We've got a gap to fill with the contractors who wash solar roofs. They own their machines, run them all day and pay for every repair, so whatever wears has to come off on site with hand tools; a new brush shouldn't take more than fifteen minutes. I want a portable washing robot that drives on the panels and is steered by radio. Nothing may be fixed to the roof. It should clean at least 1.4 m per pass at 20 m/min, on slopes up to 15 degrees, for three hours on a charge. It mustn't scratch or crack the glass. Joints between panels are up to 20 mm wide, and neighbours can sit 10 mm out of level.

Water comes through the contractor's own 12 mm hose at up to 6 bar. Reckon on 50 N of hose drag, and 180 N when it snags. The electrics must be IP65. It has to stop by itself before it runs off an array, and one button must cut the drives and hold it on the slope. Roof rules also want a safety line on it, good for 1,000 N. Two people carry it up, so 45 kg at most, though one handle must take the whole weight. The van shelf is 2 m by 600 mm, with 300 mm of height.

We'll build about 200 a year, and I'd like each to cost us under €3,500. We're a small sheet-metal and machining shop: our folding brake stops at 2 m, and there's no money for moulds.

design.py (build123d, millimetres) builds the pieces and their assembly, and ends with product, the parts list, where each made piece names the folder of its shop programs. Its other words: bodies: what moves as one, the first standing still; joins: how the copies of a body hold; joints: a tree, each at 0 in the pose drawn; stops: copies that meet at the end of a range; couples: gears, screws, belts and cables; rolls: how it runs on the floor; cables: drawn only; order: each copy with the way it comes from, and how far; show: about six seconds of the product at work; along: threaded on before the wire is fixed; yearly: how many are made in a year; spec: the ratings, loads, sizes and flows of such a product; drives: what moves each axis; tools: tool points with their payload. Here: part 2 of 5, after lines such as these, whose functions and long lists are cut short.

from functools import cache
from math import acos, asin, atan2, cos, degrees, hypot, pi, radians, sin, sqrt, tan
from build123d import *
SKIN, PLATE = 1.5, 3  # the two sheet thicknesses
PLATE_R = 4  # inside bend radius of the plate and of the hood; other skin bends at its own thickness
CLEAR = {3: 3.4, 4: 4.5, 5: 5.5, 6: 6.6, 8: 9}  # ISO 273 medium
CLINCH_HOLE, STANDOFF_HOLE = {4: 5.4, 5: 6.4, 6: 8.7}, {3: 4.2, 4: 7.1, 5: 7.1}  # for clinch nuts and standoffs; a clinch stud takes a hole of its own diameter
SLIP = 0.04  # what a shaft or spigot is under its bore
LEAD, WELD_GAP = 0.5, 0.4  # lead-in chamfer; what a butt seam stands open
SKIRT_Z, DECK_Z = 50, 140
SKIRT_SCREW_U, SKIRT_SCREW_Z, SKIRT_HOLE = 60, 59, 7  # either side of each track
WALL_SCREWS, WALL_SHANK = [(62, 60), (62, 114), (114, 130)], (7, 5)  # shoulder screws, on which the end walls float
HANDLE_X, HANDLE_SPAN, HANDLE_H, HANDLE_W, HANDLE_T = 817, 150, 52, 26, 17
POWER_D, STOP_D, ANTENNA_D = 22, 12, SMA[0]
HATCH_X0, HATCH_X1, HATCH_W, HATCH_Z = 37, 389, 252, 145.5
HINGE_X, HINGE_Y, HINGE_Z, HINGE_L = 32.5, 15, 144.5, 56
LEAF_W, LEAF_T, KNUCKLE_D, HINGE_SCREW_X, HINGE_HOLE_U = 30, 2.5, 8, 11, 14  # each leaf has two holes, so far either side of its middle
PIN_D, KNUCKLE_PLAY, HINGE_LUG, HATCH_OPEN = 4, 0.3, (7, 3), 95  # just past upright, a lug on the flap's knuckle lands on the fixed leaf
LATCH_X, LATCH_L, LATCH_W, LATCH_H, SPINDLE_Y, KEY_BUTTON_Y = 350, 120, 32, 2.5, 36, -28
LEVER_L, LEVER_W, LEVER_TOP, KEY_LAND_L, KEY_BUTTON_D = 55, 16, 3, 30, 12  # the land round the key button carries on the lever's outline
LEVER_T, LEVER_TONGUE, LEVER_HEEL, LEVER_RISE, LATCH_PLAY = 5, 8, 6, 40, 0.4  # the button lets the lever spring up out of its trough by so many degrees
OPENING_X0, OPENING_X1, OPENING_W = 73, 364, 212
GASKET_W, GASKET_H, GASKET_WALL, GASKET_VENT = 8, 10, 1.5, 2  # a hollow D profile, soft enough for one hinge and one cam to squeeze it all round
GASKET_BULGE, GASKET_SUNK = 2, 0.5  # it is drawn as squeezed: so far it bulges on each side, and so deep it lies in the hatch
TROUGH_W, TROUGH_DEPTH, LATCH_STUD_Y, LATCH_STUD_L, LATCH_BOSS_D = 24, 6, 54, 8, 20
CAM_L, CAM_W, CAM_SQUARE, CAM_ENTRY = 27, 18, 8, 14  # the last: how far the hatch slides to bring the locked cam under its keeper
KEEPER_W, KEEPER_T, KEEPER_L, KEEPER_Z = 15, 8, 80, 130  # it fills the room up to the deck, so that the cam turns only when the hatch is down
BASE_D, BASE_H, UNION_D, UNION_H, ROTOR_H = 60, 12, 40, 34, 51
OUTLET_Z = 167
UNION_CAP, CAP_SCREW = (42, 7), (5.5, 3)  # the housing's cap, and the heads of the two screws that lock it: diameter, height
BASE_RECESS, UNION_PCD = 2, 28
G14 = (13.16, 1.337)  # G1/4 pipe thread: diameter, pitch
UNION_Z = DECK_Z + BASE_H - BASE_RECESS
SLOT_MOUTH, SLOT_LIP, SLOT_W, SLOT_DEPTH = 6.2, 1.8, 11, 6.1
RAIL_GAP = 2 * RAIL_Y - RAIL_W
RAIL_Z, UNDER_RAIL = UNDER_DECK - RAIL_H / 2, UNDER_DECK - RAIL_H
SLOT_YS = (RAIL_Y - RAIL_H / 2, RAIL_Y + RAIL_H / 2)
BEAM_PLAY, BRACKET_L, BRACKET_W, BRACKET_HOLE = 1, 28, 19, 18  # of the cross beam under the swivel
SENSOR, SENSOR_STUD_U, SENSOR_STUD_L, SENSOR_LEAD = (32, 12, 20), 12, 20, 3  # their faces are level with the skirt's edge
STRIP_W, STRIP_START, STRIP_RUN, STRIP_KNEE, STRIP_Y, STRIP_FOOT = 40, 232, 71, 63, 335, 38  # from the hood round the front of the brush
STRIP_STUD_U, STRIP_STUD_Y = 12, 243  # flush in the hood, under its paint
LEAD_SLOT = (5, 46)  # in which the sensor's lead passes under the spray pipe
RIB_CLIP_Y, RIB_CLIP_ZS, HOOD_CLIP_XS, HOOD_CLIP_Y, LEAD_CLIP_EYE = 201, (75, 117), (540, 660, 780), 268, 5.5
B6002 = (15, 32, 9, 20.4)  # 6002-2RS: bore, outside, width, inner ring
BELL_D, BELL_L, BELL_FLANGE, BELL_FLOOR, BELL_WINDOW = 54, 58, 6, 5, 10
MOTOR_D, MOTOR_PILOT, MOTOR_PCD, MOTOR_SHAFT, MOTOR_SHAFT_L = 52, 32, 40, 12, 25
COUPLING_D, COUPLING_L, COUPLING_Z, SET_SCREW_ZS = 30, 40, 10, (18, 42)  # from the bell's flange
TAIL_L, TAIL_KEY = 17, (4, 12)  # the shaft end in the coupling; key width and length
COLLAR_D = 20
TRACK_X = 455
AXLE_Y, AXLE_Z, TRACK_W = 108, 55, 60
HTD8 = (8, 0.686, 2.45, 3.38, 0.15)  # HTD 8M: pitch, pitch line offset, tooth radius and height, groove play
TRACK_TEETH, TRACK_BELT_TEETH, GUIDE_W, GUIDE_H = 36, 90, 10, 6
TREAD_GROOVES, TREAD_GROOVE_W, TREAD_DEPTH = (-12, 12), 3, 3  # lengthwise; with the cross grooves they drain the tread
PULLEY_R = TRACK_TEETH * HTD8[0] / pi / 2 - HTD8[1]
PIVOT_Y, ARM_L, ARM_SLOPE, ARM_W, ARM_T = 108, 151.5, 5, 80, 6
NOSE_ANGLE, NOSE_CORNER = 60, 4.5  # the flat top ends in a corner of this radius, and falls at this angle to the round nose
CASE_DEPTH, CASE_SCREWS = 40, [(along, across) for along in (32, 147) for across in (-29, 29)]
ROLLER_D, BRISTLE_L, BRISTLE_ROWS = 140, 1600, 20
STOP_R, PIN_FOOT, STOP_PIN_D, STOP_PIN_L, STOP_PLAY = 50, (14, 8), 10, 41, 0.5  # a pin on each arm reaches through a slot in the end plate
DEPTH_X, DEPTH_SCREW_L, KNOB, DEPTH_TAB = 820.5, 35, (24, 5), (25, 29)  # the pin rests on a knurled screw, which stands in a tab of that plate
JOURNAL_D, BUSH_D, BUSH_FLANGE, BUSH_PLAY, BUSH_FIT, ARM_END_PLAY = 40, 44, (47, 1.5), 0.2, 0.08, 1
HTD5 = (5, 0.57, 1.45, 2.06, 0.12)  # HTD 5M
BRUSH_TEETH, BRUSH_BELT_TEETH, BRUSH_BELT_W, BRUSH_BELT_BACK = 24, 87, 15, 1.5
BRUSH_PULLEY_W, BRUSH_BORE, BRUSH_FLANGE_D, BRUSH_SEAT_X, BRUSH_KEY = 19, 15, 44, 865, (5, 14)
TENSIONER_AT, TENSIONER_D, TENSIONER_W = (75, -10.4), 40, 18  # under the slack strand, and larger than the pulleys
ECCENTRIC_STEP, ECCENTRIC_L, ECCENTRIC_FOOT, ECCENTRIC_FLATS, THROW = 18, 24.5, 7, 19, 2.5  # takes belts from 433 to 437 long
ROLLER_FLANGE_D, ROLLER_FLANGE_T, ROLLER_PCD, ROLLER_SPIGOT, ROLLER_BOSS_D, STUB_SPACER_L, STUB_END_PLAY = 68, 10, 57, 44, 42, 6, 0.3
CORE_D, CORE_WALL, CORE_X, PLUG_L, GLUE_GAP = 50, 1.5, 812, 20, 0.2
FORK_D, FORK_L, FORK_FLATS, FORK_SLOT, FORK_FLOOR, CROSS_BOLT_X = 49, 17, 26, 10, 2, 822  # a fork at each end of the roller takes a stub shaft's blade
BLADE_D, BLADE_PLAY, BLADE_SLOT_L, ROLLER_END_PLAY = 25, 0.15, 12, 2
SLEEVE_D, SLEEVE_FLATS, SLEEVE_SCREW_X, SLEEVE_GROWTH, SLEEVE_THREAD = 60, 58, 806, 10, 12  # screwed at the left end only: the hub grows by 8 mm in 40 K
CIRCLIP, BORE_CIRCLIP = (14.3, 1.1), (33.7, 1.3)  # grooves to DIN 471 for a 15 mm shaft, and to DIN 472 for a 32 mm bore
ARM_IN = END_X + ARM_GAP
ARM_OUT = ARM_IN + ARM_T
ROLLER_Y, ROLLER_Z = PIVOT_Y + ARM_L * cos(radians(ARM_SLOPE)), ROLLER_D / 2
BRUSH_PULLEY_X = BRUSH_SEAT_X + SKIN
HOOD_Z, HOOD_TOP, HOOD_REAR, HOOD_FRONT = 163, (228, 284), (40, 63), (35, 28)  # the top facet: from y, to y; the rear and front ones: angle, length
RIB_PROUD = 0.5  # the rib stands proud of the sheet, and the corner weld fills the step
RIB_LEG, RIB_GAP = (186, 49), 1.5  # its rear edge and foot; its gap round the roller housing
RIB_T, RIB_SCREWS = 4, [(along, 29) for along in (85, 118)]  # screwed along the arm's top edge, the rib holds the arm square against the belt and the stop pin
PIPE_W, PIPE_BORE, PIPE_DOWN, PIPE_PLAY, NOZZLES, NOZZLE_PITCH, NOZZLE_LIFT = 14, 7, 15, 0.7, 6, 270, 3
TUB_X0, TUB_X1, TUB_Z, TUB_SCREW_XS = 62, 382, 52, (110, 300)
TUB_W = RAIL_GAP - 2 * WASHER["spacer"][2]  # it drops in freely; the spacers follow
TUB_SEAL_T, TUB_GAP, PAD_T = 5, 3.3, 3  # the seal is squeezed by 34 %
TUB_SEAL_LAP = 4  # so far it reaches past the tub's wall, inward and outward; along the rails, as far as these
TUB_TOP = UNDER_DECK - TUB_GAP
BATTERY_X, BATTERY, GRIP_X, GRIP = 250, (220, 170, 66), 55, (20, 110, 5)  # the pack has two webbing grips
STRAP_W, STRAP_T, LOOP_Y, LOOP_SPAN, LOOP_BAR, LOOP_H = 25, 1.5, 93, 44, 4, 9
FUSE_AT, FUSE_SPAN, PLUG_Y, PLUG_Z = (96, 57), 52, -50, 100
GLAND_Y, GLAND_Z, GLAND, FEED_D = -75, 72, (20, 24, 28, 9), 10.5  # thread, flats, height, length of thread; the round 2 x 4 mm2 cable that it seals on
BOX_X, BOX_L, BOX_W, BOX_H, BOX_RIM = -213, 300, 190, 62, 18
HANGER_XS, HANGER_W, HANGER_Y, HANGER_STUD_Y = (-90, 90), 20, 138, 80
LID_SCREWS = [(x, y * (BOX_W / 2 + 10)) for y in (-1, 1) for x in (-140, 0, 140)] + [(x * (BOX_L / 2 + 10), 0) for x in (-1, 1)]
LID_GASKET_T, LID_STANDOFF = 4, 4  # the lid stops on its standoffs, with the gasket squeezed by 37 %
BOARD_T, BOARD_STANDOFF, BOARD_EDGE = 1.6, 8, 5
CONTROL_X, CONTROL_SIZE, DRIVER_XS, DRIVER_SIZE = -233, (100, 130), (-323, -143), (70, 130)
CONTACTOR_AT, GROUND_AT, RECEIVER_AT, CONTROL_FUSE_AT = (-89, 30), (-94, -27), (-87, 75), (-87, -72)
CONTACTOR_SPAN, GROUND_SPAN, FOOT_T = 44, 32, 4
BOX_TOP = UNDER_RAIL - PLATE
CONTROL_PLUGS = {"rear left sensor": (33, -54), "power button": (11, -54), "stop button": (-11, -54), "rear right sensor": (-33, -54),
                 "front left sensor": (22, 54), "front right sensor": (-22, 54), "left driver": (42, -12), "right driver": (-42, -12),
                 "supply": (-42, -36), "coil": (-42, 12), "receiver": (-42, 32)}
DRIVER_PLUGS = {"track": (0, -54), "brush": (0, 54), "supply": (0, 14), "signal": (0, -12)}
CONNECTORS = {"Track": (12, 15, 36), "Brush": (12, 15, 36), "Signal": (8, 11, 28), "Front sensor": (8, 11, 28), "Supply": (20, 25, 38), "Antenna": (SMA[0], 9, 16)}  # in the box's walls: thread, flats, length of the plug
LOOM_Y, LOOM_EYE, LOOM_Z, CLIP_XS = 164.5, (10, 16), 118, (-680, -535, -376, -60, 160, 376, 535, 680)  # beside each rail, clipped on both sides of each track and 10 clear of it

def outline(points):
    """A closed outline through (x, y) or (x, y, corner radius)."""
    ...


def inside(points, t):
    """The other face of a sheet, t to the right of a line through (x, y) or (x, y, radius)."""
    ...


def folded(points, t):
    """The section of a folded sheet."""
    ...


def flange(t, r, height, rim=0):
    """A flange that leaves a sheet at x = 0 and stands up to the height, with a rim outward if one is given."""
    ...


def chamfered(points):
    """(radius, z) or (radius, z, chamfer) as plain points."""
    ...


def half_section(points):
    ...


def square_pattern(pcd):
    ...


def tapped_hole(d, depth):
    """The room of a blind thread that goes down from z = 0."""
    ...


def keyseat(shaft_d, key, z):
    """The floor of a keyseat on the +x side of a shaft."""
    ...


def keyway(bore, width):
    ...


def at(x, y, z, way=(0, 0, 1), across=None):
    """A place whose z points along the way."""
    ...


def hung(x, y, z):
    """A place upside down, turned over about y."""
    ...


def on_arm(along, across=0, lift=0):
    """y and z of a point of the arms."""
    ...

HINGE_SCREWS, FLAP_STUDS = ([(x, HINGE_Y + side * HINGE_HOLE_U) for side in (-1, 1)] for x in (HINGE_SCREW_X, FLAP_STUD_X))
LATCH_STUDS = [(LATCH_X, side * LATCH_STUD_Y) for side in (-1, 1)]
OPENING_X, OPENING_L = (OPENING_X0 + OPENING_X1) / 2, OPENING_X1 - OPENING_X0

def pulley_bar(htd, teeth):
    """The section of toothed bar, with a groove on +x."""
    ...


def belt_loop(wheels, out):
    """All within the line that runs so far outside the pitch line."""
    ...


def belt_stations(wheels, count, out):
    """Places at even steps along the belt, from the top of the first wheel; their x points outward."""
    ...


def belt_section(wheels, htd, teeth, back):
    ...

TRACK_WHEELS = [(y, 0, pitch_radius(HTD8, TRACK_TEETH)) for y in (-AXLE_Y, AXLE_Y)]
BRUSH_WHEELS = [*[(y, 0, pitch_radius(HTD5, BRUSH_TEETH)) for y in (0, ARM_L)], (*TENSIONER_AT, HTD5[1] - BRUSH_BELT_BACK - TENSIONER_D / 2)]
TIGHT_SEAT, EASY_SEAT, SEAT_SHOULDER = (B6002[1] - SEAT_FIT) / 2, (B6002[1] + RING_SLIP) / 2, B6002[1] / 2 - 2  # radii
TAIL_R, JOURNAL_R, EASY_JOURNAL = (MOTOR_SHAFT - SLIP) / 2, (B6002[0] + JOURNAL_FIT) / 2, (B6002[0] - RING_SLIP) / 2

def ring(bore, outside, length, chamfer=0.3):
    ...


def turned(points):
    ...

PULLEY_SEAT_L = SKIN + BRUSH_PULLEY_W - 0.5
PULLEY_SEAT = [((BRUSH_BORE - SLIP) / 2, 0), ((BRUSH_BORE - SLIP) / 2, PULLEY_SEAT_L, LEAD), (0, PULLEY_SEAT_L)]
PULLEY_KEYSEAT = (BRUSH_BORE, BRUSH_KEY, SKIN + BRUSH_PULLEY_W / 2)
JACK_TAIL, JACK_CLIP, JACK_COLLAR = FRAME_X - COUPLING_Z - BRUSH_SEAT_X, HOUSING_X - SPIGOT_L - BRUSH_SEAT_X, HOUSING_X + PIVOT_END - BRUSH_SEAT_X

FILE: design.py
JACKSHAFT = [(0, JACK_TAIL - TAIL_L), (TAIL_R, JACK_TAIL - TAIL_L, LEAD), (TAIL_R, JACK_TAIL), (JOURNAL_R, JACK_TAIL, LEAD), (JOURNAL_R, JACK_CLIP - CIRCLIP[1]), (CIRCLIP[0] / 2, JACK_CLIP - CIRCLIP[1]),
             (CIRCLIP[0] / 2, JACK_CLIP), (JOURNAL_R, JACK_CLIP), (JOURNAL_R, JACK_COLLAR), (COLLAR_D / 2, JACK_COLLAR), (COLLAR_D / 2, 0), *PULLEY_SEAT]
JACK_KEYSEATS = [PULLEY_KEYSEAT, (MOTOR_SHAFT, TAIL_KEY, JACK_TAIL - TAIL_L / 2)]
STUB_BEARING_XS = (ARM_OUT - 2 * B6002[2] - STUB_SPACER_L, ARM_OUT - B6002[2])
BLADE_TIP, BLADE_ROOT, STUB_COLLAR = (x - BRUSH_SEAT_X for x in (CORE_X + FORK_FLOOR + ROLLER_END_PLAY, CORE_X + FORK_L + ROLLER_END_PLAY, STUB_BEARING_XS[0]))
BLADE_T = FORK_SLOT - BLADE_PLAY
STUB_SHAFT = [(0, BLADE_TIP), (BLADE_D / 2, BLADE_TIP, 1), (BLADE_D / 2, STUB_COLLAR - 1, 0.3), (COLLAR_D / 2, STUB_COLLAR - 1), (COLLAR_D / 2, STUB_COLLAR), (JOURNAL_R, STUB_COLLAR), (JOURNAL_R, -STUB_SPACER_L / 2), *PULLEY_SEAT]
CROSS_HOLE, CAP_THREAD = 6.1, 12


def make_jackshaft():
    with BuildPart() as shaft:
        revolve(half_section(JACKSHAFT))
        for one in JACK_KEYSEATS:
            extrude(keyseat(*one), COLLAR_D, mode=Mode.SUBTRACT)
        with Locations((0, 0, PULLEY_SEAT_L)):
            add(tapped_hole(5, CAP_THREAD), mode=Mode.SUBTRACT)
    return shaft.part


def pair_of_flats(width, start, end):
    """What a pair of flats takes from round work along z, between two heights."""
    with BuildPart() as waste:
        with Locations(*[(side * (width + CORE_D) / 2, 0, (start + end) / 2) for side in (-1, 1)]):
            Box(CORE_D, CORE_D, end - start)
    return waste.part


def make_stub_shaft():
    """Stays in the arm. Its blade drives the roller's fork; the cross bolt lies in an open slot, so that the roller floats endwise."""
    with BuildPart() as shaft:
        revolve(half_section(STUB_SHAFT))
        add(pair_of_flats(BLADE_T, BLADE_TIP, BLADE_ROOT), mode=Mode.SUBTRACT)
        with Locations((0, 0, BLADE_TIP)):
            Box(BLADE_D, CROSS_HOLE, 2 * BLADE_SLOT_L, mode=Mode.SUBTRACT)
        extrude(keyseat(*PULLEY_KEYSEAT), COLLAR_D, mode=Mode.SUBTRACT)
        with Locations((0, 0, PULLEY_SEAT_L)):
            add(tapped_hole(5, CAP_THREAD), mode=Mode.SUBTRACT)
    return shaft.part


STUB_SPACER = ring(B6002[0] + 0.1, COLLAR_D, STUB_SPACER_L)


def make_stub_spacer():
    return turned(STUB_SPACER)


PLUG_R = (CORE_D - GLUE_GAP) / 2 - CORE_WALL
CORE_PLUG = [(0, -PLUG_L), (PLUG_R, -PLUG_L, 1), (PLUG_R, 0), (FORK_D / 2, 0), (FORK_D / 2, FORK_L, 1), (0, FORK_L)]


def make_core_plug():
    """Bonded into the core. With the two cross bolts out, the roller drops off the blades, and the sleeve slides over the fork. Origin on its shoulder."""
    with BuildPart() as plug:
        revolve(half_section(CORE_PLUG))
        add(pair_of_flats(FORK_FLATS, FORK_FLOOR, FORK_L), mode=Mode.SUBTRACT)
        with Locations((0, 0, FORK_L)):
            Box(FORK_SLOT, CORE_D, 2 * (FORK_L - FORK_FLOOR), mode=Mode.SUBTRACT)
        with Locations(at(0, 0, CROSS_BOLT_X - CORE_X, (1, 0, 0))):
            Hole(CROSS_HOLE / 2)
        with Locations(*[at(side * PLUG_R, 0, SLEEVE_SCREW_X - CORE_X, (side, 0, 0)) for side in (-1, 1)]):
            add(tapped_hole(5, SLEEVE_THREAD), mode=Mode.SUBTRACT)
    return plug.part


def make_roller_core():
    with BuildPart() as core:
        with BuildSketch():
            Circle(CORE_D / 2)
            Circle(CORE_D / 2 - CORE_WALL, mode=Mode.SUBTRACT)
        extrude(amount=CORE_X, both=True)
        with Locations(at(0, 0, -SLEEVE_SCREW_X, (1, 0, 0))):
            Hole(CLEAR[5] / 2)
    return core.part


# Two bearings take the belt's overhung pull. Origin on the arm's inner face.
ROLLER_BOSS = STUB_BEARING_XS[0] - ARM_IN
ROLLER_LANDS = (ROLLER_BOSS + B6002[2] + STUB_END_PLAY / 2, ARM_T - B6002[2] - STUB_END_PLAY / 2)
ROLLER_HOUSING = [(EASY_SEAT, ROLLER_BOSS, LEAD), (ROLLER_BOSS_D / 2, ROLLER_BOSS, LEAD), (ROLLER_BOSS_D / 2, -ROLLER_FLANGE_T), (ROLLER_FLANGE_D / 2, -ROLLER_FLANGE_T, LEAD), (ROLLER_FLANGE_D / 2, 0, LEAD),
                  ((ROLLER_SPIGOT - SLIP) / 2, 0), ((ROLLER_SPIGOT - SLIP) / 2, ARM_T, LEAD), (EASY_SEAT, ARM_T, LEAD), (EASY_SEAT, ROLLER_LANDS[1]), (SEAT_SHOULDER, ROLLER_LANDS[1]),
                  (SEAT_SHOULDER, ROLLER_LANDS[0]), (EASY_SEAT, ROLLER_LANDS[0])]


def make_roller_housing():
    with BuildPart() as housing:
        revolve(half_section(ROLLER_HOUSING))
        with Locations(*square_pattern(ROLLER_PCD)):
            Hole(2.5)
    return housing.part


def arm_outline(less=0.0):
    """Round at the pivot, flat on top as far as the corner, and round again under the nose."""
    r, turn = ARM_W / 2 - less, radians(NOSE_ANGLE)
    bend, nose = NOSE_CORNER - less, (ARM_L + r * sin(turn), r * cos(turn))
    with BuildSketch(Plane.YZ) as sketch:
        with BuildLine():
            FilletPolyline((0, r), (ARM_L + r * tan(turn / 2), r), nose, radius=bend)
            ThreePointArc(nose, (ARM_L + r, 0), (ARM_L, -r))
            Line((ARM_L, -r), (0, -r))
            ThreePointArc((0, -r), (-r, 0), (0, r))
        make_face()
    return sketch.sketch


ECCENTRIC_SCREW = (TENSIONER_AT[0] + THROW, TENSIONER_AT[1])
ARM_TAPS = [(CASE_SCREWS, 4), ([ECCENTRIC_SCREW], 5)]
ARM_BORES = [((0, 0), BUSH_D), ((ARM_L, 0), ROLLER_SPIGOT)]


def arm_blank():
    """The arm as it leaves the laser."""
    with BuildPart() as arm:
        extrude(arm_outline(), ARM_T / 2, both=True)
        with BuildSketch(Plane.YZ):
            with Locations((STOP_R, 0)):
                Circle(CLEAR[6] / 2)
            for centre, d in ARM_BORES:
                with Locations(centre):
                    Circle(d / 2 - 0.4)
            with Locations(*RIB_SCREWS, *[Pos(ARM_L, 0) * Rot(0, 0, ARM_SLOPE) * Pos(*spot) for spot in square_pattern(ROLLER_PCD)]):
                Circle(3)
        extrude(amount=ARM_T, both=True, mode=Mode.SUBTRACT)
    return arm.part


def make_arm():
    with BuildPart() as arm:
        add(arm_blank())
        for spots, d in ARM_TAPS + [([centre], d) for centre, d in ARM_BORES]:
            with Locations(*[at(0, y, z, (1, 0, 0)) for y, z in spots]):
                Hole(d / 2)
    return arm.part


def make_case_face():
    with BuildPart() as face:
        extrude(arm_outline(SKIN), SKIN / 2, both=True)
        with Locations(*[at(0, y, z, (1, 0, 0)) for y, z in CASE_SCREWS]):
            Hole(CLEAR[4] / 2)
    return face.part


def make_case_band():
    with BuildPart() as band:
        extrude(arm_outline(), (CASE_DEPTH + SKIN) / 2, both=True)
        extrude(arm_outline(SKIN), CASE_DEPTH, both=True, mode=Mode.SUBTRACT)
        with Locations((0, ARM_L / 2, -ARM_W / 2)):  # welded seam underneath
            Box(2 * CASE_DEPTH, WELD_GAP, 4 * SKIN, mode=Mode.SUBTRACT)
    return band.part


BRUSH_PULLEY = [(BRUSH_BORE / 2, 0, LEAD), (BRUSH_FLANGE_D / 2, 0), (BRUSH_FLANGE_D / 2, BRUSH_PULLEY_W), (BRUSH_BORE / 2, BRUSH_PULLEY_W, LEAD)]


def make_brush_pulley():
    with BuildPart() as pulley:
        extrude(pulley_bar(HTD5, BRUSH_TEETH), BRUSH_PULLEY_W)
        revolve(half_section(BRUSH_PULLEY), mode=Mode.INTERSECT)
        extrude(keyway(BRUSH_BORE, BRUSH_KEY[0]), BRUSH_PULLEY_W, mode=Mode.SUBTRACT)
    return pulley.part


def disc(bore, outside, t):
    with BuildPart() as piece:
        with BuildSketch():
            Circle(outside / 2)
            Circle(bore / 2, mode=Mode.SUBTRACT)
        extrude(amount=t)
    return piece.part


def make_pulley_flange():
    return disc(BRUSH_BORE + 0.2, BRUSH_FLANGE_D, SKIN)


def make_pulley_cap():
    return disc(CLEAR[5], BRUSH_FLANGE_D, PLATE)


ECCENTRIC_CORNERS = ECCENTRIC_FLATS / cos(radians(30))
ECCENTRIC_SEAT = BRUSH_PULLEY_X + (BRUSH_PULLEY_W - B6002[2]) / 2 - ARM_OUT  # the bearing lies under the belt's middle
ECCENTRIC_CLIP = ECCENTRIC_SEAT + B6002[2]
ECCENTRIC = [(0, 0), (ECCENTRIC_CORNERS / 2, 0, 1), (ECCENTRIC_CORNERS / 2, ECCENTRIC_FOOT, 1), (ECCENTRIC_STEP / 2, ECCENTRIC_FOOT), (ECCENTRIC_STEP / 2, ECCENTRIC_SEAT), (EASY_JOURNAL, ECCENTRIC_SEAT),
             (EASY_JOURNAL, ECCENTRIC_CLIP), (CIRCLIP[0] / 2, ECCENTRIC_CLIP), (CIRCLIP[0] / 2, ECCENTRIC_CLIP + CIRCLIP[1]), (EASY_JOURNAL, ECCENTRIC_CLIP + CIRCLIP[1]), (EASY_JOURNAL, ECCENTRIC_L, LEAD), (0, ECCENTRIC_L)]
TENSIONER_SEAT = (TENSIONER_W - B6002[2]) / 2
TENSIONER_GROOVE = (TENSIONER_SEAT + B6002[2], TENSIONER_SEAT + B6002[2] + BORE_CIRCLIP[1])  # the outer ring lies between a shoulder and a circlip
TENSIONER_ROLLER = [(SEAT_SHOULDER, 0, LEAD), (TENSIONER_D / 2, 0, LEAD), (TENSIONER_D / 2, TENSIONER_W, LEAD), (TIGHT_SEAT, TENSIONER_W, LEAD), (TIGHT_SEAT, TENSIONER_GROOVE[1]),
                    (BORE_CIRCLIP[0] / 2, TENSIONER_GROOVE[1]), (BORE_CIRCLIP[0] / 2, TENSIONER_GROOVE[0]), (TIGHT_SEAT, TENSIONER_GROOVE[0]), (TIGHT_SEAT, TENSIONER_SEAT), (SEAT_SHOULDER, TENSIONER_SEAT)]


def make_eccentric():
    """Turned about its screw with a spanner, it moves the tensioner roller into the belt."""
    with BuildPart() as eccentric:
        extrude(hexagon(ECCENTRIC_FLATS), ECCENTRIC_L)
        revolve(half_section(ECCENTRIC), mode=Mode.INTERSECT)
        with Locations((THROW, 0)):
            Hole(CLEAR[5] / 2)
    return eccentric.part


def make_tensioner_roller():
    return turned(TENSIONER_ROLLER)


# ---------------------------------------------------------------- hood
FRONT_WAY = Vector(0, cos(radians(HOOD_FRONT[0])), -sin(radians(HOOD_FRONT[0])))
FRONT_UP = Vector(0, -FRONT_WAY.Z, FRONT_WAY.Y)
HOOD_INLET = Vector(0, HOOD_TOP[1], HOOD_Z) + FRONT_WAY * PIPE_DOWN
PIPE_AT = HOOD_INLET - FRONT_UP * (SKIN + PIPE_W / 2)
NOZZLE_XS = [(k - (NOZZLES - 1) / 2) * NOZZLE_PITCH for k in range(NOZZLES)]
HOOD_STUDS = [(side * TRACK_X + u, STRIP_STUD_Y) for side in (-1, 1) for u in (-STRIP_STUD_U, STRIP_STUD_U)]
PLUG_THREAD, NOZZLE_THREAD, INLET_THREAD = 15, 6.5, 4.5


def hood_line():
    (rear, long), (front, short) = HOOD_REAR, HOOD_FRONT
    return [(HOOD_TOP[0] - long * cos(radians(rear)), HOOD_Z - long * sin(radians(rear))), (HOOD_TOP[0], HOOD_Z, PLATE_R + SKIN), (HOOD_TOP[1], HOOD_Z, PLATE_R + SKIN),
            (HOOD_TOP[1] + short * cos(radians(front)), HOOD_Z - short * sin(radians(front)))]


def make_hood():
    with BuildPart() as hood:
        extrude(Plane.YZ * folded(hood_line(), SKIN), ARM_IN - RIB_PROUD, both=True)
        with Locations(at(*HOOD_INLET, tuple(FRONT_UP))):
            Hole(5.5, 2 * SKIN)
        with Locations(*[(x, y, HOOD_Z) for x, y in HOOD_STUDS]):
            Hole(2, 2 * SKIN)
    return hood.part


def make_hood_rib():
    # It closes the hood's end down to the belt case, and drops over the roller housing
    upper, (rear, foot), r = inside(hood_line(), SKIN), RIB_LEG, ROLLER_FLANGE_D / 2 + RIB_GAP
    (lip_y, lip_z), sill = upper[-1], ROLLER_Z + r
    chin = lip_y - (lip_z - sill) * tan(radians(HOOD_FRONT[0]))
    with BuildPart() as rib:
        with BuildSketch(Plane.YZ):
            add(outline(upper + [(chin, sill, 3), (ROLLER_Y - r, sill, r), (ROLLER_Y - r, foot, 6), (rear, foot, 6), (rear, upper[0][1] - 20, 6)]))
            with Locations(*[on_arm(*spot) for spot in RIB_SCREWS]):
                Circle(CLINCH_HOLE[5] / 2, mode=Mode.SUBTRACT)
            with Locations(Pos(PIPE_AT.Y, PIPE_AT.Z) * Rot(0, 0, -HOOD_FRONT[0]) * Pos(0, PIPE_W / 2)):  # the pipe slides through this notch, with 0.3 to spare at the thickest coat
                RectangleRounded(PIPE_W + 2 * PIPE_PLAY, 2 * (PIPE_W + PIPE_PLAY), 1, mode=Mode.SUBTRACT)
        extrude(amount=RIB_T / 2, both=True)
    return rib.part


UNDER_HOOD, UNDER_PIPE = HOOD_Z - SKIN, PIPE_AT - FRONT_UP * PIPE_W / 2


def make_front_sensor_bracket():
    """A strip that hangs from the hood, steadies the spray pipe and screens the sensor from the brush's spray. Origin on the ground under the track's middle."""
    bend = PLATE_R + PLATE
    first = UNDER_PIPE + FRONT_WAY * (UNDER_HOOD - UNDER_PIPE.Z) / FRONT_WAY.Z
    knee = first + FRONT_WAY * STRIP_RUN
    line = [(STRIP_START, UNDER_HOOD), (first.Y, first.Z, bend), (knee.Y, knee.Z, bend), (STRIP_Y, knee.Z - (STRIP_Y - knee.Y) * tan(radians(STRIP_KNEE)), bend), (STRIP_Y, STRIP_FOOT)]
    with BuildPart() as bracket:
        extrude(Plane.YZ * folded(line, PLATE), STRIP_W / 2, both=True)
        with BuildSketch(Plane(UNDER_PIPE, FRONT_WAY, FRONT_UP)):
            SlotOverall(LEAD_SLOT[1], LEAD_SLOT[0])
        extrude(amount=-PLATE, mode=Mode.SUBTRACT)
        with Locations(*[(side * STRIP_STUD_U, STRIP_STUD_Y, UNDER_HOOD) for side in (-1, 1)]):
            Hole(CLEAR[5] / 2, PLATE)
        with Locations(*[at(side * SENSOR_STUD_U, STRIP_Y, SKIRT_SCREW_Z, (0, 1, 0)) for side in (-1, 1)]):
            Hole(1.5, PLATE)
    return bracket.part


def pipe_section():
    with BuildSketch() as section:
        RectangleRounded(PIPE_W, PIPE_W, 1.5)
        Circle(PIPE_BORE / 2, mode=Mode.SUBTRACT)
    return section.sketch


def make_spray_pipe():
    """The nozzles look along +x, the inlet along +y."""
    with BuildPart() as pipe:
        extrude(pipe_section(), ARM_IN, both=True)
        with Locations((0, 0, -ARM_IN), (0, 0, ARM_IN)):
            Hole(4, PLUG_THREAD)
        with Locations(*[at(PIPE_W / 2, 0, z, (1, 0, 0)) for z in NOZZLE_XS]):
            add(tapped_hole(5, NOZZLE_THREAD), mode=Mode.SUBTRACT)
        with Locations(at(0, PIPE_W / 2, 0, (0, 1, 0))):
            add(tapped_hole(10, INLET_THREAD), mode=Mode.SUBTRACT)
    return pipe.part


# ---------------------------------------------------------------- battery bay and control box
def tray(length, width, height, rim=0):
    """A tray folded from skin sheet, its walls meeting at the corners."""
    bend = 2 * SKIN
    with BuildPart() as piece:
        Box(length - 2 * bend, width - 2 * bend, SKIN, align=(Align.CENTER, Align.CENTER, Align.MIN))
        for turn, reach, long in ((0, length, width), (90, width, length), (180, length, width), (270, width, length)):
            wall = Rot(0, 0, turn) * at(reach / 2 - bend, 0, 0, (0, -1, 0), (1, 0, 0))
            extrude(wall * flange(SKIN, SKIN, height, rim), long / 2 - bend, both=True)
            top = height - bend * bool(rim)
            extrude(wall * outline([(SKIN, bend), (bend, bend), (bend, top), (SKIN, top)]), long / 2 - SKIN - 0.15, both=True)
    return piece.part


TUB_X = (TUB_X0 + TUB_X1) / 2
FUSE_STUDS = [(FUSE_AT[0], FUSE_AT[1] + side * FUSE_SPAN / 2) for side in (-1, 1)]
TUB_STUDS = FUSE_STUDS + [(BATTERY_X + side * LOOP_SPAN / 2, end * LOOP_Y) for end in (-1, 1) for side in (-1, 1)]


def make_battery_tub():
    # The corners and their reliefs are welded watertight; the beads are left out
    with BuildPart() as tub:
        add(tray(TUB_X1 - TUB_X0, TUB_W, TUB_TOP - TUB_Z))
        with Locations(*[at(x - TUB_X, 0, RAIL_Z - TUB_Z, (0, 1, 0)) for x in TUB_SCREW_XS]):
            Hole(CLEAR[5] / 2, TUB_W)
        with Locations(*[(x - TUB_X, y) for x, y in TUB_STUDS]):
            Hole(2)
        with Locations(at(TUB_X0 - TUB_X, GLAND_Y, GLAND_Z - TUB_Z, (1, 0, 0))):
            Hole(GLAND[0] / 2 + 0.1, 2 * SKIN)
    return tub.part


def make_tub_seal():
    """Square at its corners."""
    with BuildPart() as seal:
        with BuildSketch():
            RectangleRounded(TUB_X1 - TUB_X0 + 2 * TUB_SEAL_LAP, RAIL_GAP, 1)
            RectangleRounded(TUB_X1 - TUB_X0 - 2 * (SKIN + TUB_SEAL_LAP), TUB_W - 2 * (SKIN + TUB_SEAL_LAP), 1, mode=Mode.SUBTRACT)
        extrude(amount=TUB_SEAL_T)
    return seal.part


def make_battery_pad():
    with BuildPart() as pad:
        with BuildSketch():
            RectangleRounded(*BATTERY[:2], 8)
        extrude(amount=PAD_T)
    return pad.part


def board_holes(size):
    return [(a * (size[0] / 2 - BOARD_EDGE), b * (size[1] / 2 - BOARD_EDGE)) for a in (-1, 1) for b in (-1, 1)]


BOARD_SCREWS = [(x + dx, dy) for x, size in ((DRIVER_XS[0], DRIVER_SIZE), (CONTROL_X, CONTROL_SIZE), (DRIVER_XS[1], DRIVER_SIZE)) for dx, dy in board_holes(size)]
POWER_STUDS = [(x, y + side * span / 2) for (x, y), span in ((CONTACTOR_AT, CONTACTOR_SPAN), (GROUND_AT, GROUND_SPAN)) for side in (-1, 1)]
HANGER_STUDS = [(BOX_X + x, side * HANGER_STUD_Y) for x in HANGER_XS for side in (-1, 1)]
BOX_END = BOX_X + BOX_L / 2
SOCKETS = {"Track": [at(x, -BOX_W / 2, GLAND_Z, (0, -1, 0), (1, 0, 0)) for x in DRIVER_XS], "Brush": [at(x, BOX_W / 2, GLAND_Z, (0, 1, 0), (1, 0, 0)) for x in DRIVER_XS],
           **{kind: [at(CONTROL_X - x, end * BOX_W / 2, GLAND_Z, (0, end, 0), (1, 0, 0)) for x, y in CONTROL_PLUGS.values() if end * y == DRIVER_PLUGS["brush"][1]]
              for kind, end in (("Signal", -1), ("Front sensor", 1))},
           "Supply": [at(BOX_END, 0, GLAND_Z, (1, 0, 0), (0, 1, 0))], "Antenna": [at(BOX_END, RECEIVER_AT[1], GLAND_Z, (1, 0, 0), (0, 1, 0))]}
GLANDS = [at(TUB_X0, GLAND_Y, GLAND_Z, (-1, 0, 0), (0, 1, 0))]
BOX = hung(BOX_X, 0, BOX_TOP)

def make_control_box():
    # The corners of walls and rim are welded watertight and dressed flat; the beads are left out
    flat = BOX_RIM - SKIN
    with BuildPart() as box:
        add(tray(BOX_L, BOX_W, BOX_H, BOX_RIM))
        with BuildSketch(Plane.XY.offset(BOX_H)):
            for side in (-1, 1):
                with Locations((0, side * (BOX_W + BOX_RIM + SKIN) / 2)):  # the long rims run on round the corners
                    Rectangle(BOX_L + 2 * BOX_RIM, flat)
                with Locations((side * (BOX_L + BOX_RIM + SKIN) / 2, 0)):  # and the short ones meet them
                    Rectangle(flat, BOX_W + 2 * (SKIN - WELD_GAP))
        extrude(amount=-SKIN)
        for spots, d in ((LID_SCREWS, STANDOFF_HOLE[4]), ([(BOX_X - x, y) for x, y in BOARD_SCREWS], STANDOFF_HOLE[3]), ([(BOX_X - x, y) for x, y in POWER_STUDS + HANGER_STUDS], 4)):
            with Locations(*spots):
                Hole(d / 2)
        for kind, sockets in SOCKETS.items():
            with Locations(*[BOX.inverse() * socket for socket in sockets]):
                Hole(CONNECTORS[kind][0] / 2 + 0.1, 2 * SKIN)
    return box.part


def make_box_hanger():
    with BuildPart() as hanger:
        with BuildSketch():
            RectangleRounded(HANGER_W, 2 * HANGER_Y, 4)
            for y, d in ((SLOT_YS[0], CLEAR[5]), (HANGER_STUD_Y, CLEAR[4])):
                with Locations((0, -y), (0, y)):
                    Circle(d / 2, mode=Mode.SUBTRACT)
        extrude(amount=PLATE)
    return hanger.part


def lid_outline(hole):
    with BuildSketch() as sketch:
        RectangleRounded(BOX_L + 2 * BOX_RIM, BOX_W + 2 * BOX_RIM, 4)
        with Locations(*LID_SCREWS):
            Circle(hole / 2, mode=Mode.SUBTRACT)
    return sketch.sketch


def make_box_lid():
    with BuildPart() as lid:
        extrude(lid_outline(CLEAR[4]), SKIN)
    return lid.part


def make_lid_gasket():
    with BuildPart() as gasket:
        with BuildSketch():
            add(lid_outline(STANDOFF_HOLE[4] + 0.4))
            RectangleRounded(BOX_L, BOX_W, 4, mode=Mode.SUBTRACT)
        extrude(amount=LID_GASKET_T)
    return gasket.part


def bare_board(size):
    with BuildPart() as board:
        with BuildSketch():
            Rectangle(*size)
            with Locations(*board_holes(size)):
                Circle(1.6, mode=Mode.SUBTRACT)
        extrude(amount=BOARD_T)
    return board.part


def make_control_board():
    return bare_board(CONTROL_SIZE)


def make_driver_board():
    return bare_board(DRIVER_SIZE)


# ---------------------------------------------------------------- bought parts
BRACKET_HOLES = [at(BRACKET_HOLE, 0, 0, (0, 1, 0), (1, 0, 0)), at(0, BRACKET_HOLE, 0, (1, 0, 0), (0, 1, 0))]
STANDING = (Align.CENTER, Align.CENTER, Align.MIN)
HANGING = (Align.CENTER, Align.CENTER, Align.MAX)


def hexagon(flats, z=0.0):
    with BuildSketch(Plane.XY.offset(z)) as sketch:
        RegularPolygon(flats / 2, 6, major_radius=False)
    return sketch.sketch


def shank(d, length):
    return [(0, -length), (d / 2, -length, min(0.12 * d, 0.6)), (d / 2, 0)]


@cache
def cap_screw(d, length):
    """ISO 4762"""
    head, key = {3: (5.5, 2.5), 4: (7, 3), 5: (8.5, 4), 6: (10, 5), 8: (13, 6)}[d]
    with BuildPart() as screw:
        revolve(half_section([*shank(d, length), (head / 2, 0), (head / 2, d, d / 10), (0, d)]))
        extrude(hexagon(key, d), -0.55 * d, mode=Mode.SUBTRACT)
    return screw.part


@cache
def button_screw(d, length):
    """ISO 7380"""
    head, high, key = {3: (5.7, 1.65, 2), 4: (7.6, 2.2, 2.5), 5: (9.5, 2.75, 3)}[d]
    with BuildPart() as screw:
        revolve(Plane.XZ * outline([*chamfered(shank(d, length)), (head / 2, 0), (head / 2, 0.15 * high), (0.36 * head, high, 0.3 * head), (0, high)]))
        extrude(hexagon(key, high), -0.6 * high, mode=Mode.SUBTRACT)
    return screw.part


def hex_bolt(length):
    """ISO 4017, M6"""
    with BuildPart() as bolt:
        revolve(half_section([*shank(6, length), (0, 0)]))
        extrude(hexagon(10), 4)
    return bolt.part


def set_screw():
    """ISO 4026, M4 x 8"""
    with BuildPart() as screw:
        revolve(half_section([*shank(4, 8), (0, 0)]))
        extrude(hexagon(2), -2.3, mode=Mode.SUBTRACT)
    return screw.part


def shoulder_screw():
    """M5, with a low head. Origin on the shoulder."""
    (d, long), head, high = WALL_SHANK, 11, 2.7
    with BuildPart() as screw:
        revolve(half_section([*shank(5, 8), (d / 2, 0), (d / 2, long), (head / 2, long), (head / 2, long + high, 1), (0, long + high)]))
        extrude(hexagon(3, long + high), -high, mode=Mode.SUBTRACT)
    return screw.part


@cache
def nut(d, flats, high, collar=0.0):
    with BuildPart() as piece:
        extrude(hexagon(flats), high)
        if collar:
            Cylinder(0.46 * flats, high + collar, align=STANDING)
        Hole(d / 2)
    return piece.part


@cache
def clinch_nut(d):
    body, high = {4: (7.9, 2), 5: (8.7, 2), 6: (11, 4)}[d]
    return turned([(d / 2, -0.9), (CLINCH_HOLE[d] / 2, -0.9), (CLINCH_HOLE[d] / 2, 0), (body / 2, 0), (body / 2, high), (d / 2, high)])


@cache
def clinch_stud(d, length):
    return turned([(0, 0), (d / 2, 0), (d / 2, length, 0.12 * d), (0, length)])


def depth_screw():
    """DIN 653, M6. Its knurl is left out"""
    return turned([*shank(6, DEPTH_SCREW_L), (KNOB[0] / 2, 0, LEAD), (KNOB[0] / 2, KNOB[1], LEAD), (0, KNOB[1])])


BLIND_THREAD = 4


def blind_standoff():
    """Closed at its clinched end, so that no water gets past the screw."""
    # Its hexagon head is pressed flush into the sheet, which flows into the groove behind it and holds it both ways; head and groove are left out
    with BuildPart() as standoff:
        Cylinder(STANDOFF_HOLE[3] / 2, BOARD_STANDOFF, align=STANDING)
        with Locations((0, 0, BOARD_STANDOFF)):
            add(tapped_hole(3, BLIND_THREAD), mode=Mode.SUBTRACT)
    return standoff.part


def corner_bracket():
    """Its legs lie along +x and +y."""
    gusset = 2
    with BuildPart() as bracket:
        extrude(outline([(0, 0), (BRACKET_L, 0), (BRACKET_L, PLATE), (PLATE, BRACKET_L), (0, BRACKET_L)]), BRACKET_W / 2, both=True)
        with Locations((PLATE, PLATE)):
            Box(BRACKET_L, BRACKET_L, BRACKET_W - 2 * gusset, align=(Align.MIN, Align.MIN, Align.CENTER), mode=Mode.SUBTRACT)
        with Locations(*BRACKET_HOLES):
            Hole(CLEAR[5] / 2, PLATE)
    return bracket.part


def slot_nut():
    """Origin on the rail's face, z out of the slot, x along it."""
    half = [(2.9, -0.8), (2.9, -SLOT_LIP), (5, -SLOT_LIP), (5, -3.5), (3.2, -5.3)]
    with BuildPart() as piece:
        extrude(Plane.YZ * outline(half + [(-y, z) for y, z in half[::-1]]), 5, both=True)
        Hole(2.5)
    return piece.part


def loom_clip():
    """Snaps into the rail's lower slot; its eye stands beside the rail. Finished leads are pressed into the eye through a springy gate."""
    (wide, high), eye, wall = LOOM_EYE, (LOOM_Y - SLOT_YS[1], LOOM_Z - UNDER_RAIL), 1.5
    barb = [(3, 0), (3, SLOT_LIP), (3.5, SLOT_LIP), (2.4, 5), (1.6, 5), (1.6, 0)]
    with BuildPart() as clip:
        with BuildSketch(Plane.YZ):
            add(outline([(-6, 0), (-6, -3), (eye[0], -3), (eye[0], 0)]))
            add(outline(barb))
            add(outline([(-y, z) for y, z in barb]))
            with Locations(eye):
                SlotOverall(high + 2 * wall, wide + 2 * wall, rotation=90)
                SlotOverall(high, wide, rotation=90, mode=Mode.SUBTRACT)
            with Locations((eye[0] - wide / 2, -4.5)):
                Rectangle(wide / 2, 3, mode=Mode.SUBTRACT)
        extrude(amount=5, both=True)
    return clip.part


def lead_clip():
    """Self-adhesive; the lead runs along x."""
    with BuildPart() as clip:
        Box(12, 12, 1.5, align=STANDING)
        Box(6, 8, LEAD_CLIP_EYE + 3.5, align=STANDING)
        with Locations((0, 0, LEAD_CLIP_EYE)):
            Cylinder(2.3, 6, rotation=(0, 90, 0), mode=Mode.SUBTRACT)
            Box(6, 2.5, 6, align=STANDING, mode=Mode.SUBTRACT)
    return clip.part


@cache
def bearing_rings(bearing):
    bore, outside, width, middle = bearing
    return turned([(bore / 2, 0, 0.3), (middle / 2, 0), (middle / 2, width), (bore / 2, width, 0.3)]), turned([(middle / 2 + 0.3, 0), (outside / 2, 0, 0.3), (outside / 2, width, 0.3), (middle / 2 + 0.3, width)])


@cache
def key(shaft_d, size):
    """DIN 6885 A, as it lies in a shaft along z."""
    with BuildPart() as piece:
        extrude(keyseat(shaft_d, size, 0), size[0])
    return piece.part


def circlip():
    """DIN 471, 15 x 1"""
    with BuildPart() as clip:
        with BuildSketch():
            Circle(COLLAR_D / 2)
            Circle(CIRCLIP[0] / 2, mode=Mode.SUBTRACT)
            Rectangle(COLLAR_D, 2, align=(Align.MIN, Align.CENTER), mode=Mode.SUBTRACT)
        extrude(amount=1)
    return clip.part


def bore_circlip():
    """DIN 472, 32 x 1.2"""
    with BuildPart() as clip:
        with BuildSketch():
            Circle(BORE_CIRCLIP[0] / 2)
            Circle(BORE_CIRCLIP[0] / 2 - 3.2, mode=Mode.SUBTRACT)
            Rectangle(B6002[1], 8, align=(Align.MIN, Align.CENTER), mode=Mode.SUBTRACT)
        extrude(amount=1.2)
    return clip.part


def gearmotor_case(gearbox, motor, cap):
    r, end = MOTOR_D / 2, gearbox + motor + cap
    with BuildPart() as case:
        revolve(half_section([(MOTOR_SHAFT / 2 + 0.05, -2), ((MOTOR_PILOT - SLIP) / 2, -2, 0.3), ((MOTOR_PILOT - SLIP) / 2, 0), (r, 0, LEAD), (r, gearbox - 6, LEAD), (r - 1.5, gearbox - 6), (r - 1.5, gearbox),
                              (r, gearbox, LEAD), (r, end - cap, LEAD), (r - 1, end - cap), (r - 1, end, 3), (7, end), (7, end + 10, 1), (0, end + 10), (0, 14), (MOTOR_SHAFT / 2 + 0.05, 14)]))
        with Locations(*[at(x, y, 0, (0, 0, -1)) for x, y in square_pattern(MOTOR_PCD)]):
            add(tapped_hole(4, 8), mode=Mode.SUBTRACT)
    return case.part


def gearmotor_output():
    with BuildPart() as output:
        revolve(half_section([(0, -MOTOR_SHAFT_L), (TAIL_R, -MOTOR_SHAFT_L, LEAD), (TAIL_R, 13.9), (0, 13.9)]))
        extrude(keyseat(MOTOR_SHAFT, TAIL_KEY, TAIL_L / 2 - MOTOR_SHAFT_L), TAIL_KEY[0])
    return output.part


def coupling():
    """Origin on the bell's flange."""
    r, middle = COUPLING_D / 2, COUPLING_Z + COUPLING_L / 2
    with BuildPart() as piece:
        revolve(half_section([(x, z + COUPLING_Z, c) for x, z, c in ring(MOTOR_SHAFT, COUPLING_D, COUPLING_L, LEAD)]))
        with Locations((0, 0, middle)):
            with PolarLocations(r, 6, 30):  # the spider between the jaws
                Box(2, 4, 11, mode=Mode.SUBTRACT)
        extrude(keyway(MOTOR_SHAFT, TAIL_KEY[0]), BELL_L, mode=Mode.SUBTRACT)
        with Locations(*[at(-r, 0, z, (-1, 0, 0)) for z in SET_SCREW_ZS]):
            Hole(2, r)
    return piece.part


def track():
    back = AXLE_Z - PULLEY_R
    with BuildPart() as belt:
        with BuildSketch(Plane.YZ):
            add(belt_section(TRACK_WHEELS, HTD8, TRACK_BELT_TEETH, back))
            with Locations(*belt_stations(TRACK_WHEELS, TRACK_BELT_TEETH // 2, back - HTD8[1])):
                Rectangle(2 * TREAD_DEPTH, 4, mode=Mode.SUBTRACT)
        extrude(amount=TRACK_W / 2, both=True)
        with BuildSketch(*[Plane.YZ.offset(x) for x in TREAD_GROOVES]):
            add(belt_loop(TRACK_WHEELS, back))
            add(belt_loop(TRACK_WHEELS, back - HTD8[1] - TREAD_DEPTH + 0.5), mode=Mode.SUBTRACT)
        extrude(amount=TREAD_GROOVE_W / 2, both=True, mode=Mode.SUBTRACT)
        with BuildSketch(Plane.YZ):
            add(belt_loop(TRACK_WHEELS, 2))
            add(belt_loop(TRACK_WHEELS, -HTD8[1] - GUIDE_H), mode=Mode.SUBTRACT)
        extrude(amount=GUIDE_W / 2, both=True)
    return belt.part


def brush_belt():
    with BuildPart() as belt:
        extrude(Plane.YZ * belt_section(BRUSH_WHEELS, HTD5, BRUSH_BELT_TEETH, BRUSH_BELT_BACK), BRUSH_BELT_W / 2, both=True)
    return belt.part


def bristle_sleeve():
    """Rows of nylon bristles that wind half a turn along a polypropylene hub, which takes up no water."""
    tip, root = ROLLER_D / 2, SLEEVE_D / 2 - 1
    row = outline([(root, -1.5), (sqrt(tip ** 2 - 5 ** 2), -5), (sqrt(tip ** 2 - 5 ** 2), 5), (root, 1.5)])
    with BuildPart() as sleeve:
        with Locations((0, 0, -CORE_X)):
            Cylinder(SLEEVE_D / 2, 2 * CORE_X - SLEEVE_GROWTH, align=STANDING)
        with PolarLocations(0, BRISTLE_ROWS):
            add(Solid.extrude_linear_with_rotation(Pos(0, 0, -BRISTLE_L / 2) * row, (0, 0, 0), (0, 0, BRISTLE_L), 180))
        Hole(CORE_D / 2 + 0.1)
        with Locations(*[at(x * SLEEVE_FLATS / 2, 0, -SLEEVE_SCREW_X, (x, 0, 0)) for x in (-1, 1)]):
            Cylinder(5, 3, align=STANDING, mode=Mode.SUBTRACT)
            Hole(CLEAR[5] / 2, 8)
    return sleeve.part


def case_post():
    with BuildPart() as post:
        revolve(half_section([*shank(4, 5), (0, 0)]))
        extrude(hexagon(7), CASE_DEPTH)
        with Locations((0, 0, CASE_DEPTH)):
            add(tapped_hole(4, 10), mode=Mode.SUBTRACT)
    return post.part


def handle():
    y, top = HANDLE_SPAN / 2, HANDLE_H - HANDLE_T / 2
    with BuildPart() as piece:
        with BuildLine(Plane.YZ) as path:
            FilletPolyline((-y, 0), (-y, top), (y, top), (y, 0), radius=20)
        with BuildSketch(Plane.XY):
            with Locations((0, -y)):
                RectangleRounded(HANDLE_W, HANDLE_T, HANDLE_T / 2 - 1)
        sweep(path=path.line)
        with Locations(*[at(0, side * y, 0, (0, 0, -1)) for side in (-1, 1)]):
            add(tapped_hole(8, 14), mode=Mode.SUBTRACT)
    return piece.part


LEAF_TOP, FLAP_TOP, MIDDLE_KNUCKLE = DECK_Z + LEAF_T - HINGE_Z, HATCH_Z - HINGE_Z, HINGE_L / 3  # from the pin
KNUCKLE_ROOM = KNUCKLE_D / 2 + KNUCKLE_PLAY


def hinge_leaf():
    """The fixed leaf, with the two outer knuckles and the pin. Origin in the middle of the pin."""
    with BuildPart() as leaf:
        with Locations((-LEAF_W / 2, 0, LEAF_TOP)):
            Box(LEAF_W, HINGE_L, LEAF_T, align=HANGING)
        fillet(leaf.edges().filter_by(Axis.Z).group_by(Axis.X)[0], 3)
        Cylinder(KNUCKLE_D / 2, HINGE_L, rotation=(90, 0, 0))
        Box(2 * KNUCKLE_ROOM, MIDDLE_KNUCKLE + 2 * KNUCKLE_PLAY, 2 * KNUCKLE_D, mode=Mode.SUBTRACT)
        Cylinder(PIN_D / 2, HINGE_L, rotation=(90, 0, 0))
        with Locations(*[(x - HINGE_X, y - HINGE_Y) for x, y in HINGE_SCREWS]):
            Hole(CLEAR[4] / 2)
    return leaf.part


def hinge_flap():
    """The moving leaf, with the middle knuckle and its lug. Origin in the middle of the pin."""
    long, thick = HINGE_LUG
    with BuildPart() as flap:
        with Locations(((KNUCKLE_ROOM + LEAF_W) / 2, 0, FLAP_TOP)):
            Box(LEAF_W - KNUCKLE_ROOM, HINGE_L, LEAF_T, align=HANGING)
        fillet(flap.edges().filter_by(Axis.Z).group_by(Axis.X)[-1], 3)
        with Locations((KNUCKLE_ROOM / 2, 0, FLAP_TOP)):
            Box(KNUCKLE_ROOM, MIDDLE_KNUCKLE, LEAF_T, align=HANGING)
        Cylinder(KNUCKLE_D / 2, MIDDLE_KNUCKLE, rotation=(90, 0, 0))
        with Locations(Rot(0, HATCH_OPEN, 0) * Pos(-long / 2, 0, LEAF_TOP)):
            Box(long, MIDDLE_KNUCKLE, thick, align=STANDING)
        Cylinder(PIN_D / 2 + 0.05, HINGE_L, rotation=(90, 0, 0), mode=Mode.SUBTRACT)
        with Locations(*[(x - HINGE_X, y - HINGE_Y) for x, y in FLAP_STUDS]):
            Hole(CLEAR[4] / 2)
    return flap.part


def hatch_gasket():
    """A mitred frame whose flat foot sticks to the deck round the opening; its hollow is vented to the dry side."""
    high, wide = HATCH_Z - DECK_Z + GASKET_SUNK, GASKET_W + 2 * GASKET_BULGE
    x, y = (OPENING_L + GASKET_W) / 2, (OPENING_W + GASKET_W) / 2
    with BuildPart() as gasket:
        with BuildLine() as path:
            Polyline((0, y), (x, y), (x, -y), (0, -y))
        with BuildSketch(Plane.YZ):
            with Locations((y, high / 2)):
                SlotOverall(wide, high)
                Rectangle(GASKET_W, high / 2, align=(Align.CENTER, Align.MAX))
                SlotOverall(wide - 2 * GASKET_WALL, high - 2 * GASKET_WALL, mode=Mode.SUBTRACT)
        sweep(path=path.line, transition=Transition.RIGHT)
        mirror(about=Plane.YZ)
        with Locations(at(0, y - wide / 2, high / 2, (0, -1, 0))):
            Hole(GASKET_VENT / 2, wide / 2)
    return gasket.part


# The latch's three parts have their origin on the spindle, on top of the hatch.
LATCH_DROP = HATCH_Z + SKIN - KEEPER_Z  # down to the cam
LEVER_FLOOR, LEVER_PIN_Z, BUTTON_U = LEVER_TOP - LEVER_T, LEVER_TOP - LEVER_T / 2, KEY_BUTTON_Y - SPINDLE_Y
HEAD_R, HEAD_SEAT, SPINDLE_R, SPINDLE_LUG = (LATCH_BOSS_D - LATCH_PLAY) / 2, LEVER_FLOOR - 2, 6, (3, -9)  # the lug's width and its lower face


def latch_housing():
    """A thin plate on the hatch; the trough in which the lever lies hangs below it."""
    wide, low = SPINDLE_LUG
    with BuildPart() as housing:
        with BuildSketch():
            with Locations((0, -SPINDLE_Y)):
                SlotOverall(LATCH_L, LATCH_W, rotation=90)
        extrude(amount=LATCH_H)
        fillet(housing.edges().group_by(Axis.Z)[-1], 2)
        with BuildSketch():
            with Locations((0, -LEVER_L - KEY_LAND_L / 2)):
                SlotOverall(KEY_LAND_L + LEVER_W / 2, LEVER_W, rotation=90)
        extrude(amount=LEVER_TOP)
        with BuildSketch():
            with Locations((0, BUTTON_U / 2)):
                SlotCenterToCenter(-BUTTON_U, TROUGH_W, rotation=90)
        extrude(amount=-TROUGH_DEPTH)
        Cylinder(LATCH_BOSS_D / 2, LATCH_DROP - 1, align=HANGING)
        with Locations((0, -LEVER_L / 2, LEVER_FLOOR)):
            Box(LEVER_W + 2 * LATCH_PLAY, LEVER_L + 2 * LATCH_PLAY, 2 * LEVER_T, align=STANDING, mode=Mode.SUBTRACT)
        with Locations((0, 0, HEAD_SEAT)):
            Cylinder(LATCH_BOSS_D / 2, 2 * LEVER_T, align=STANDING, mode=Mode.SUBTRACT)
        Hole(SPINDLE_R + 0.05)
        extrude(Pos(0, 0, low) * outline([(-wide / 2, -wide / 2), (8, -wide / 2), (8, 4), (4, 8), (-wide / 2, 8)]), wide, mode=Mode.SUBTRACT)  # a quarter turn for the spindle's lug
        with Locations((0, BUTTON_U, LEVER_TOP)):
            Hole(KEY_BUTTON_D / 2 + LEAD, 1)
            Cylinder(KEY_BUTTON_D / 2, 2)
            Box(1.2, 7, 6, mode=Mode.SUBTRACT)
        with Locations(*[(0, y - SPINDLE_Y) for _, y in LATCH_STUDS]):
            add(turned([*shank(4, LATCH_STUD_L), (0, 0)]))
    return housing.part


def latch_spindle():
    """Its forked head holds the lever on a pin; its square takes the cam."""
    wide, low = SPINDLE_LUG
    with BuildPart() as spindle:
        revolve(half_section([(0, -LATCH_DROP), (SPINDLE_R, -LATCH_DROP), (SPINDLE_R, HEAD_SEAT + 0.1), (HEAD_R, HEAD_SEAT + 0.1), (HEAD_R, LEVER_TOP, LEAD), (0, LEVER_TOP)]))
        with Locations((0, LEVER_HEEL + 1 - HEAD_R, LEVER_FLOOR)):
            Box(LEVER_TONGUE + LATCH_PLAY, 2 * HEAD_R, LEVER_T, align=STANDING, mode=Mode.SUBTRACT)
        with Locations((0, 0, LEVER_PIN_Z)):
            Cylinder(1.25, LEVER_W, rotation=(0, 90, 0))
        with Locations((3.9, 0, low + wide / 2)):
            Box(7.8, wide, wide - 0.2)
        with Locations((0, 0, -LATCH_DROP)):
            Box(CAM_SQUARE, CAM_SQUARE, PLATE - 0.3, align=HANGING)
        with Locations(at(0, 0, 0.3 - LATCH_DROP - PLATE, (0, 0, -1))):
            Hole(2.5, 10)
    return spindle.part


def latch_lever():
    """Sprung up, it stands on the bevel of its heel."""
    neck, knee, slope = HEAD_R + 1, LEVER_T / 2 * tan(radians(LEVER_RISE / 2)), tan(radians(LEVER_RISE))
    tongue = [(-neck, LEVER_FLOOR), (knee, LEVER_FLOOR, LEVER_T / 2), (LEVER_HEEL, LEVER_FLOOR + (LEVER_HEEL - knee) * slope), (LEVER_HEEL, LEVER_TOP), (-neck, LEVER_TOP)]
    with BuildPart() as lever:
        with Locations((0, -(LEVER_L + neck) / 2, LEVER_FLOOR)):
            Box(LEVER_W, LEVER_L - neck, LEVER_T, align=STANDING)
        fillet(lever.edges().group_by(Axis.Z)[-1].filter_by(Axis.Y), 1.5)
        extrude(Plane.YZ * outline(tongue), LEVER_TONGUE / 2, both=True)
        with Locations(at(0, 0, LEVER_PIN_Z, (1, 0, 0))):
            Hole(1.3)
    return lever.part


def union_housing():
    r, cap_r, cap_z = UNION_D / 2, UNION_CAP[0] / 2, UNION_H - UNION_CAP[1]
    with BuildPart() as housing:
        revolve(half_section([(0, 0), (r, 0, LEAD), (r, cap_z), (cap_r, cap_z), (cap_r, UNION_H, LEAD), (8.05, UNION_H), (8.05, UNION_H - 3), (11, UNION_H - 3), (11, UNION_H - 7), (8.05, UNION_H - 7),
                              (8.05, UNION_H - 11), (4, UNION_H - 11), (4, OUTLET_Z - UNION_Z - 4), (0, OUTLET_Z - UNION_Z - 4)]))
        with Locations(at(0, r - 1.5, OUTLET_Z - UNION_Z, (0, 1, 0))):
            Cylinder(9, 2, align=STANDING, mode=Mode.SUBTRACT)
            Hole(5, 9)
            Hole(3.5, r - 1.5)
        with Locations(*[at(side * cap_r, 0, (cap_z + UNION_H) / 2, (side, 0, 0)) for side in (-1, 1)]):
            add(turned([(0, -1), (CAP_SCREW[0] / 2, -1), (CAP_SCREW[0] / 2, CAP_SCREW[1], LEAD), (0, CAP_SCREW[1])]))
            add(extrude(hexagon(2.5, CAP_SCREW[1]), -2, mode=Mode.PRIVATE), mode=Mode.SUBTRACT)
        with Locations(*[at(x, y, 0, (0, 0, -1)) for x, y in square_pattern(UNION_PCD)]):
            add(tapped_hole(4, 10), mode=Mode.SUBTRACT)
    return housing.part


def union_rotor():
    """Origin on top of the housing."""
    with BuildPart() as rotor:
        revolve(half_section([(4, -10.9), (8, -10.9), (8, -6.9), (10.9, -6.9), (10.9, -3.1), (8, -3.1), (8, 3), (12, 3), (12, 24, 0.8), (10, 24), (10, 28), (11.5, 28, 0.8), (11.5, 42, 0.8), (10, 42),
                              (10, ROTOR_H, LEAD), (G14[0] / 2, ROTOR_H), (G14[0] / 2, ROTOR_H - 11), (4, ROTOR_H - 11)]))
        extrude(hexagon(25, 4), 14)
        Cylinder(4, 2 * ROTOR_H, mode=Mode.SUBTRACT)
    return rotor.part


def elbow(size, thread, thread_l):
    """Push-in elbow; the hose leaves along +x."""
    hose, high, reach = size
    r = hose / 2 + 4
    with BuildPart() as piece:
        revolve(half_section([*shank(thread, thread_l), (r - 1, 0), (r - 1, high), (0, high)]))
        extrude(hexagon(2 * r - 1), 7)
        with Locations((0, 0, high)):
            Sphere(r - 0.5, rotation=(0, 0, 45))
        with Locations(at(0, 0, high, (1, 0, 0))):
            add(turned([(0, 0), (r - 1.5, 0), (r - 1.5, 8), (r + 0.5, 11), (r + 0.5, reach - 4, 1), (r - 2, reach - 4), (r - 2, reach - 2), (r, reach - 2), (r, reach), (0, reach)]))
        with Locations((0, 0, high + 2)):
            Cylinder(hose / 2 - 2, high + thread_l + 2, align=HANGING, mode=Mode.SUBTRACT)
        with Locations(at(reach, 0, high, (1, 0, 0))):
            Hole(hose / 2, 14)
            Hole(hose / 2 - 2.2, reach)
    return piece.part


OUTLET_L = 24


def outlet_fitting():
    with BuildPart() as piece:
        revolve(half_section([*shank(10, 7), (8, 0), (8, OUTLET_L - 4, 1), (6.5, OUTLET_L - 4), (6.5, OUTLET_L - 2), (8.5, OUTLET_L - 2), (8.5, OUTLET_L), (5, OUTLET_L), (5, OUTLET_L - 14), (0, OUTLET_L - 14)]))
        extrude(hexagon(14.5, 2), 7)
        Hole(3)
    return piece.part


def nozzle():
    """Its fan spreads along the slit, which lies along x; the lock nut keeps it in line with the pipe."""
    with BuildPart() as piece:
        revolve(half_section([*shank(5, 4 + NOZZLE_LIFT), (3.5, 0), (3.5, 10, 1.5), (0, 10)]))
        extrude(hexagon(8), 5)
        Hole(0.6)
        with Locations((0, 0, 10)):
            Box(8, 1.2, 3, mode=Mode.SUBTRACT)
    return piece.part


def pipe_plug():
    with BuildPart() as plug:
        revolve(half_section([*shank(8, 12), (6.5, 0), (6.5, 5, 1), (0, 5)]))
        extrude(hexagon(4, 5), -3.5, mode=Mode.SUBTRACT)
    return plug.part


def power_button():
    r = POWER_D / 2
    return turned([(0, -30), (r - 2, -30, 1), (r - 2, -16), (r, -16), (r, 0), (r + 2, 0), (r + 2, 2, 1.2), (r - 2, 2), (r - 2, 1.2), (r - 3.5, 1.2), (r - 3.5, 2), (0, 2)])


def stop_button():
    r = STOP_D / 2
    with BuildPart() as button:
        revolve(Plane.XZ * outline([(0, -24), (r - 1, -24), (r - 1, -12), (r, -12), (r, 0), (8.5, 0), (8.5, 5, 1), (6, 6), (5, 14, 4), (0, 14)]))
    return button.part


ANTENNA_H, ANTENNA_L, ANTENNA_TAIL, ANTENNA_FOOT, ANTENNA_KNUCKLE = 18, 44, 7, 5, 7
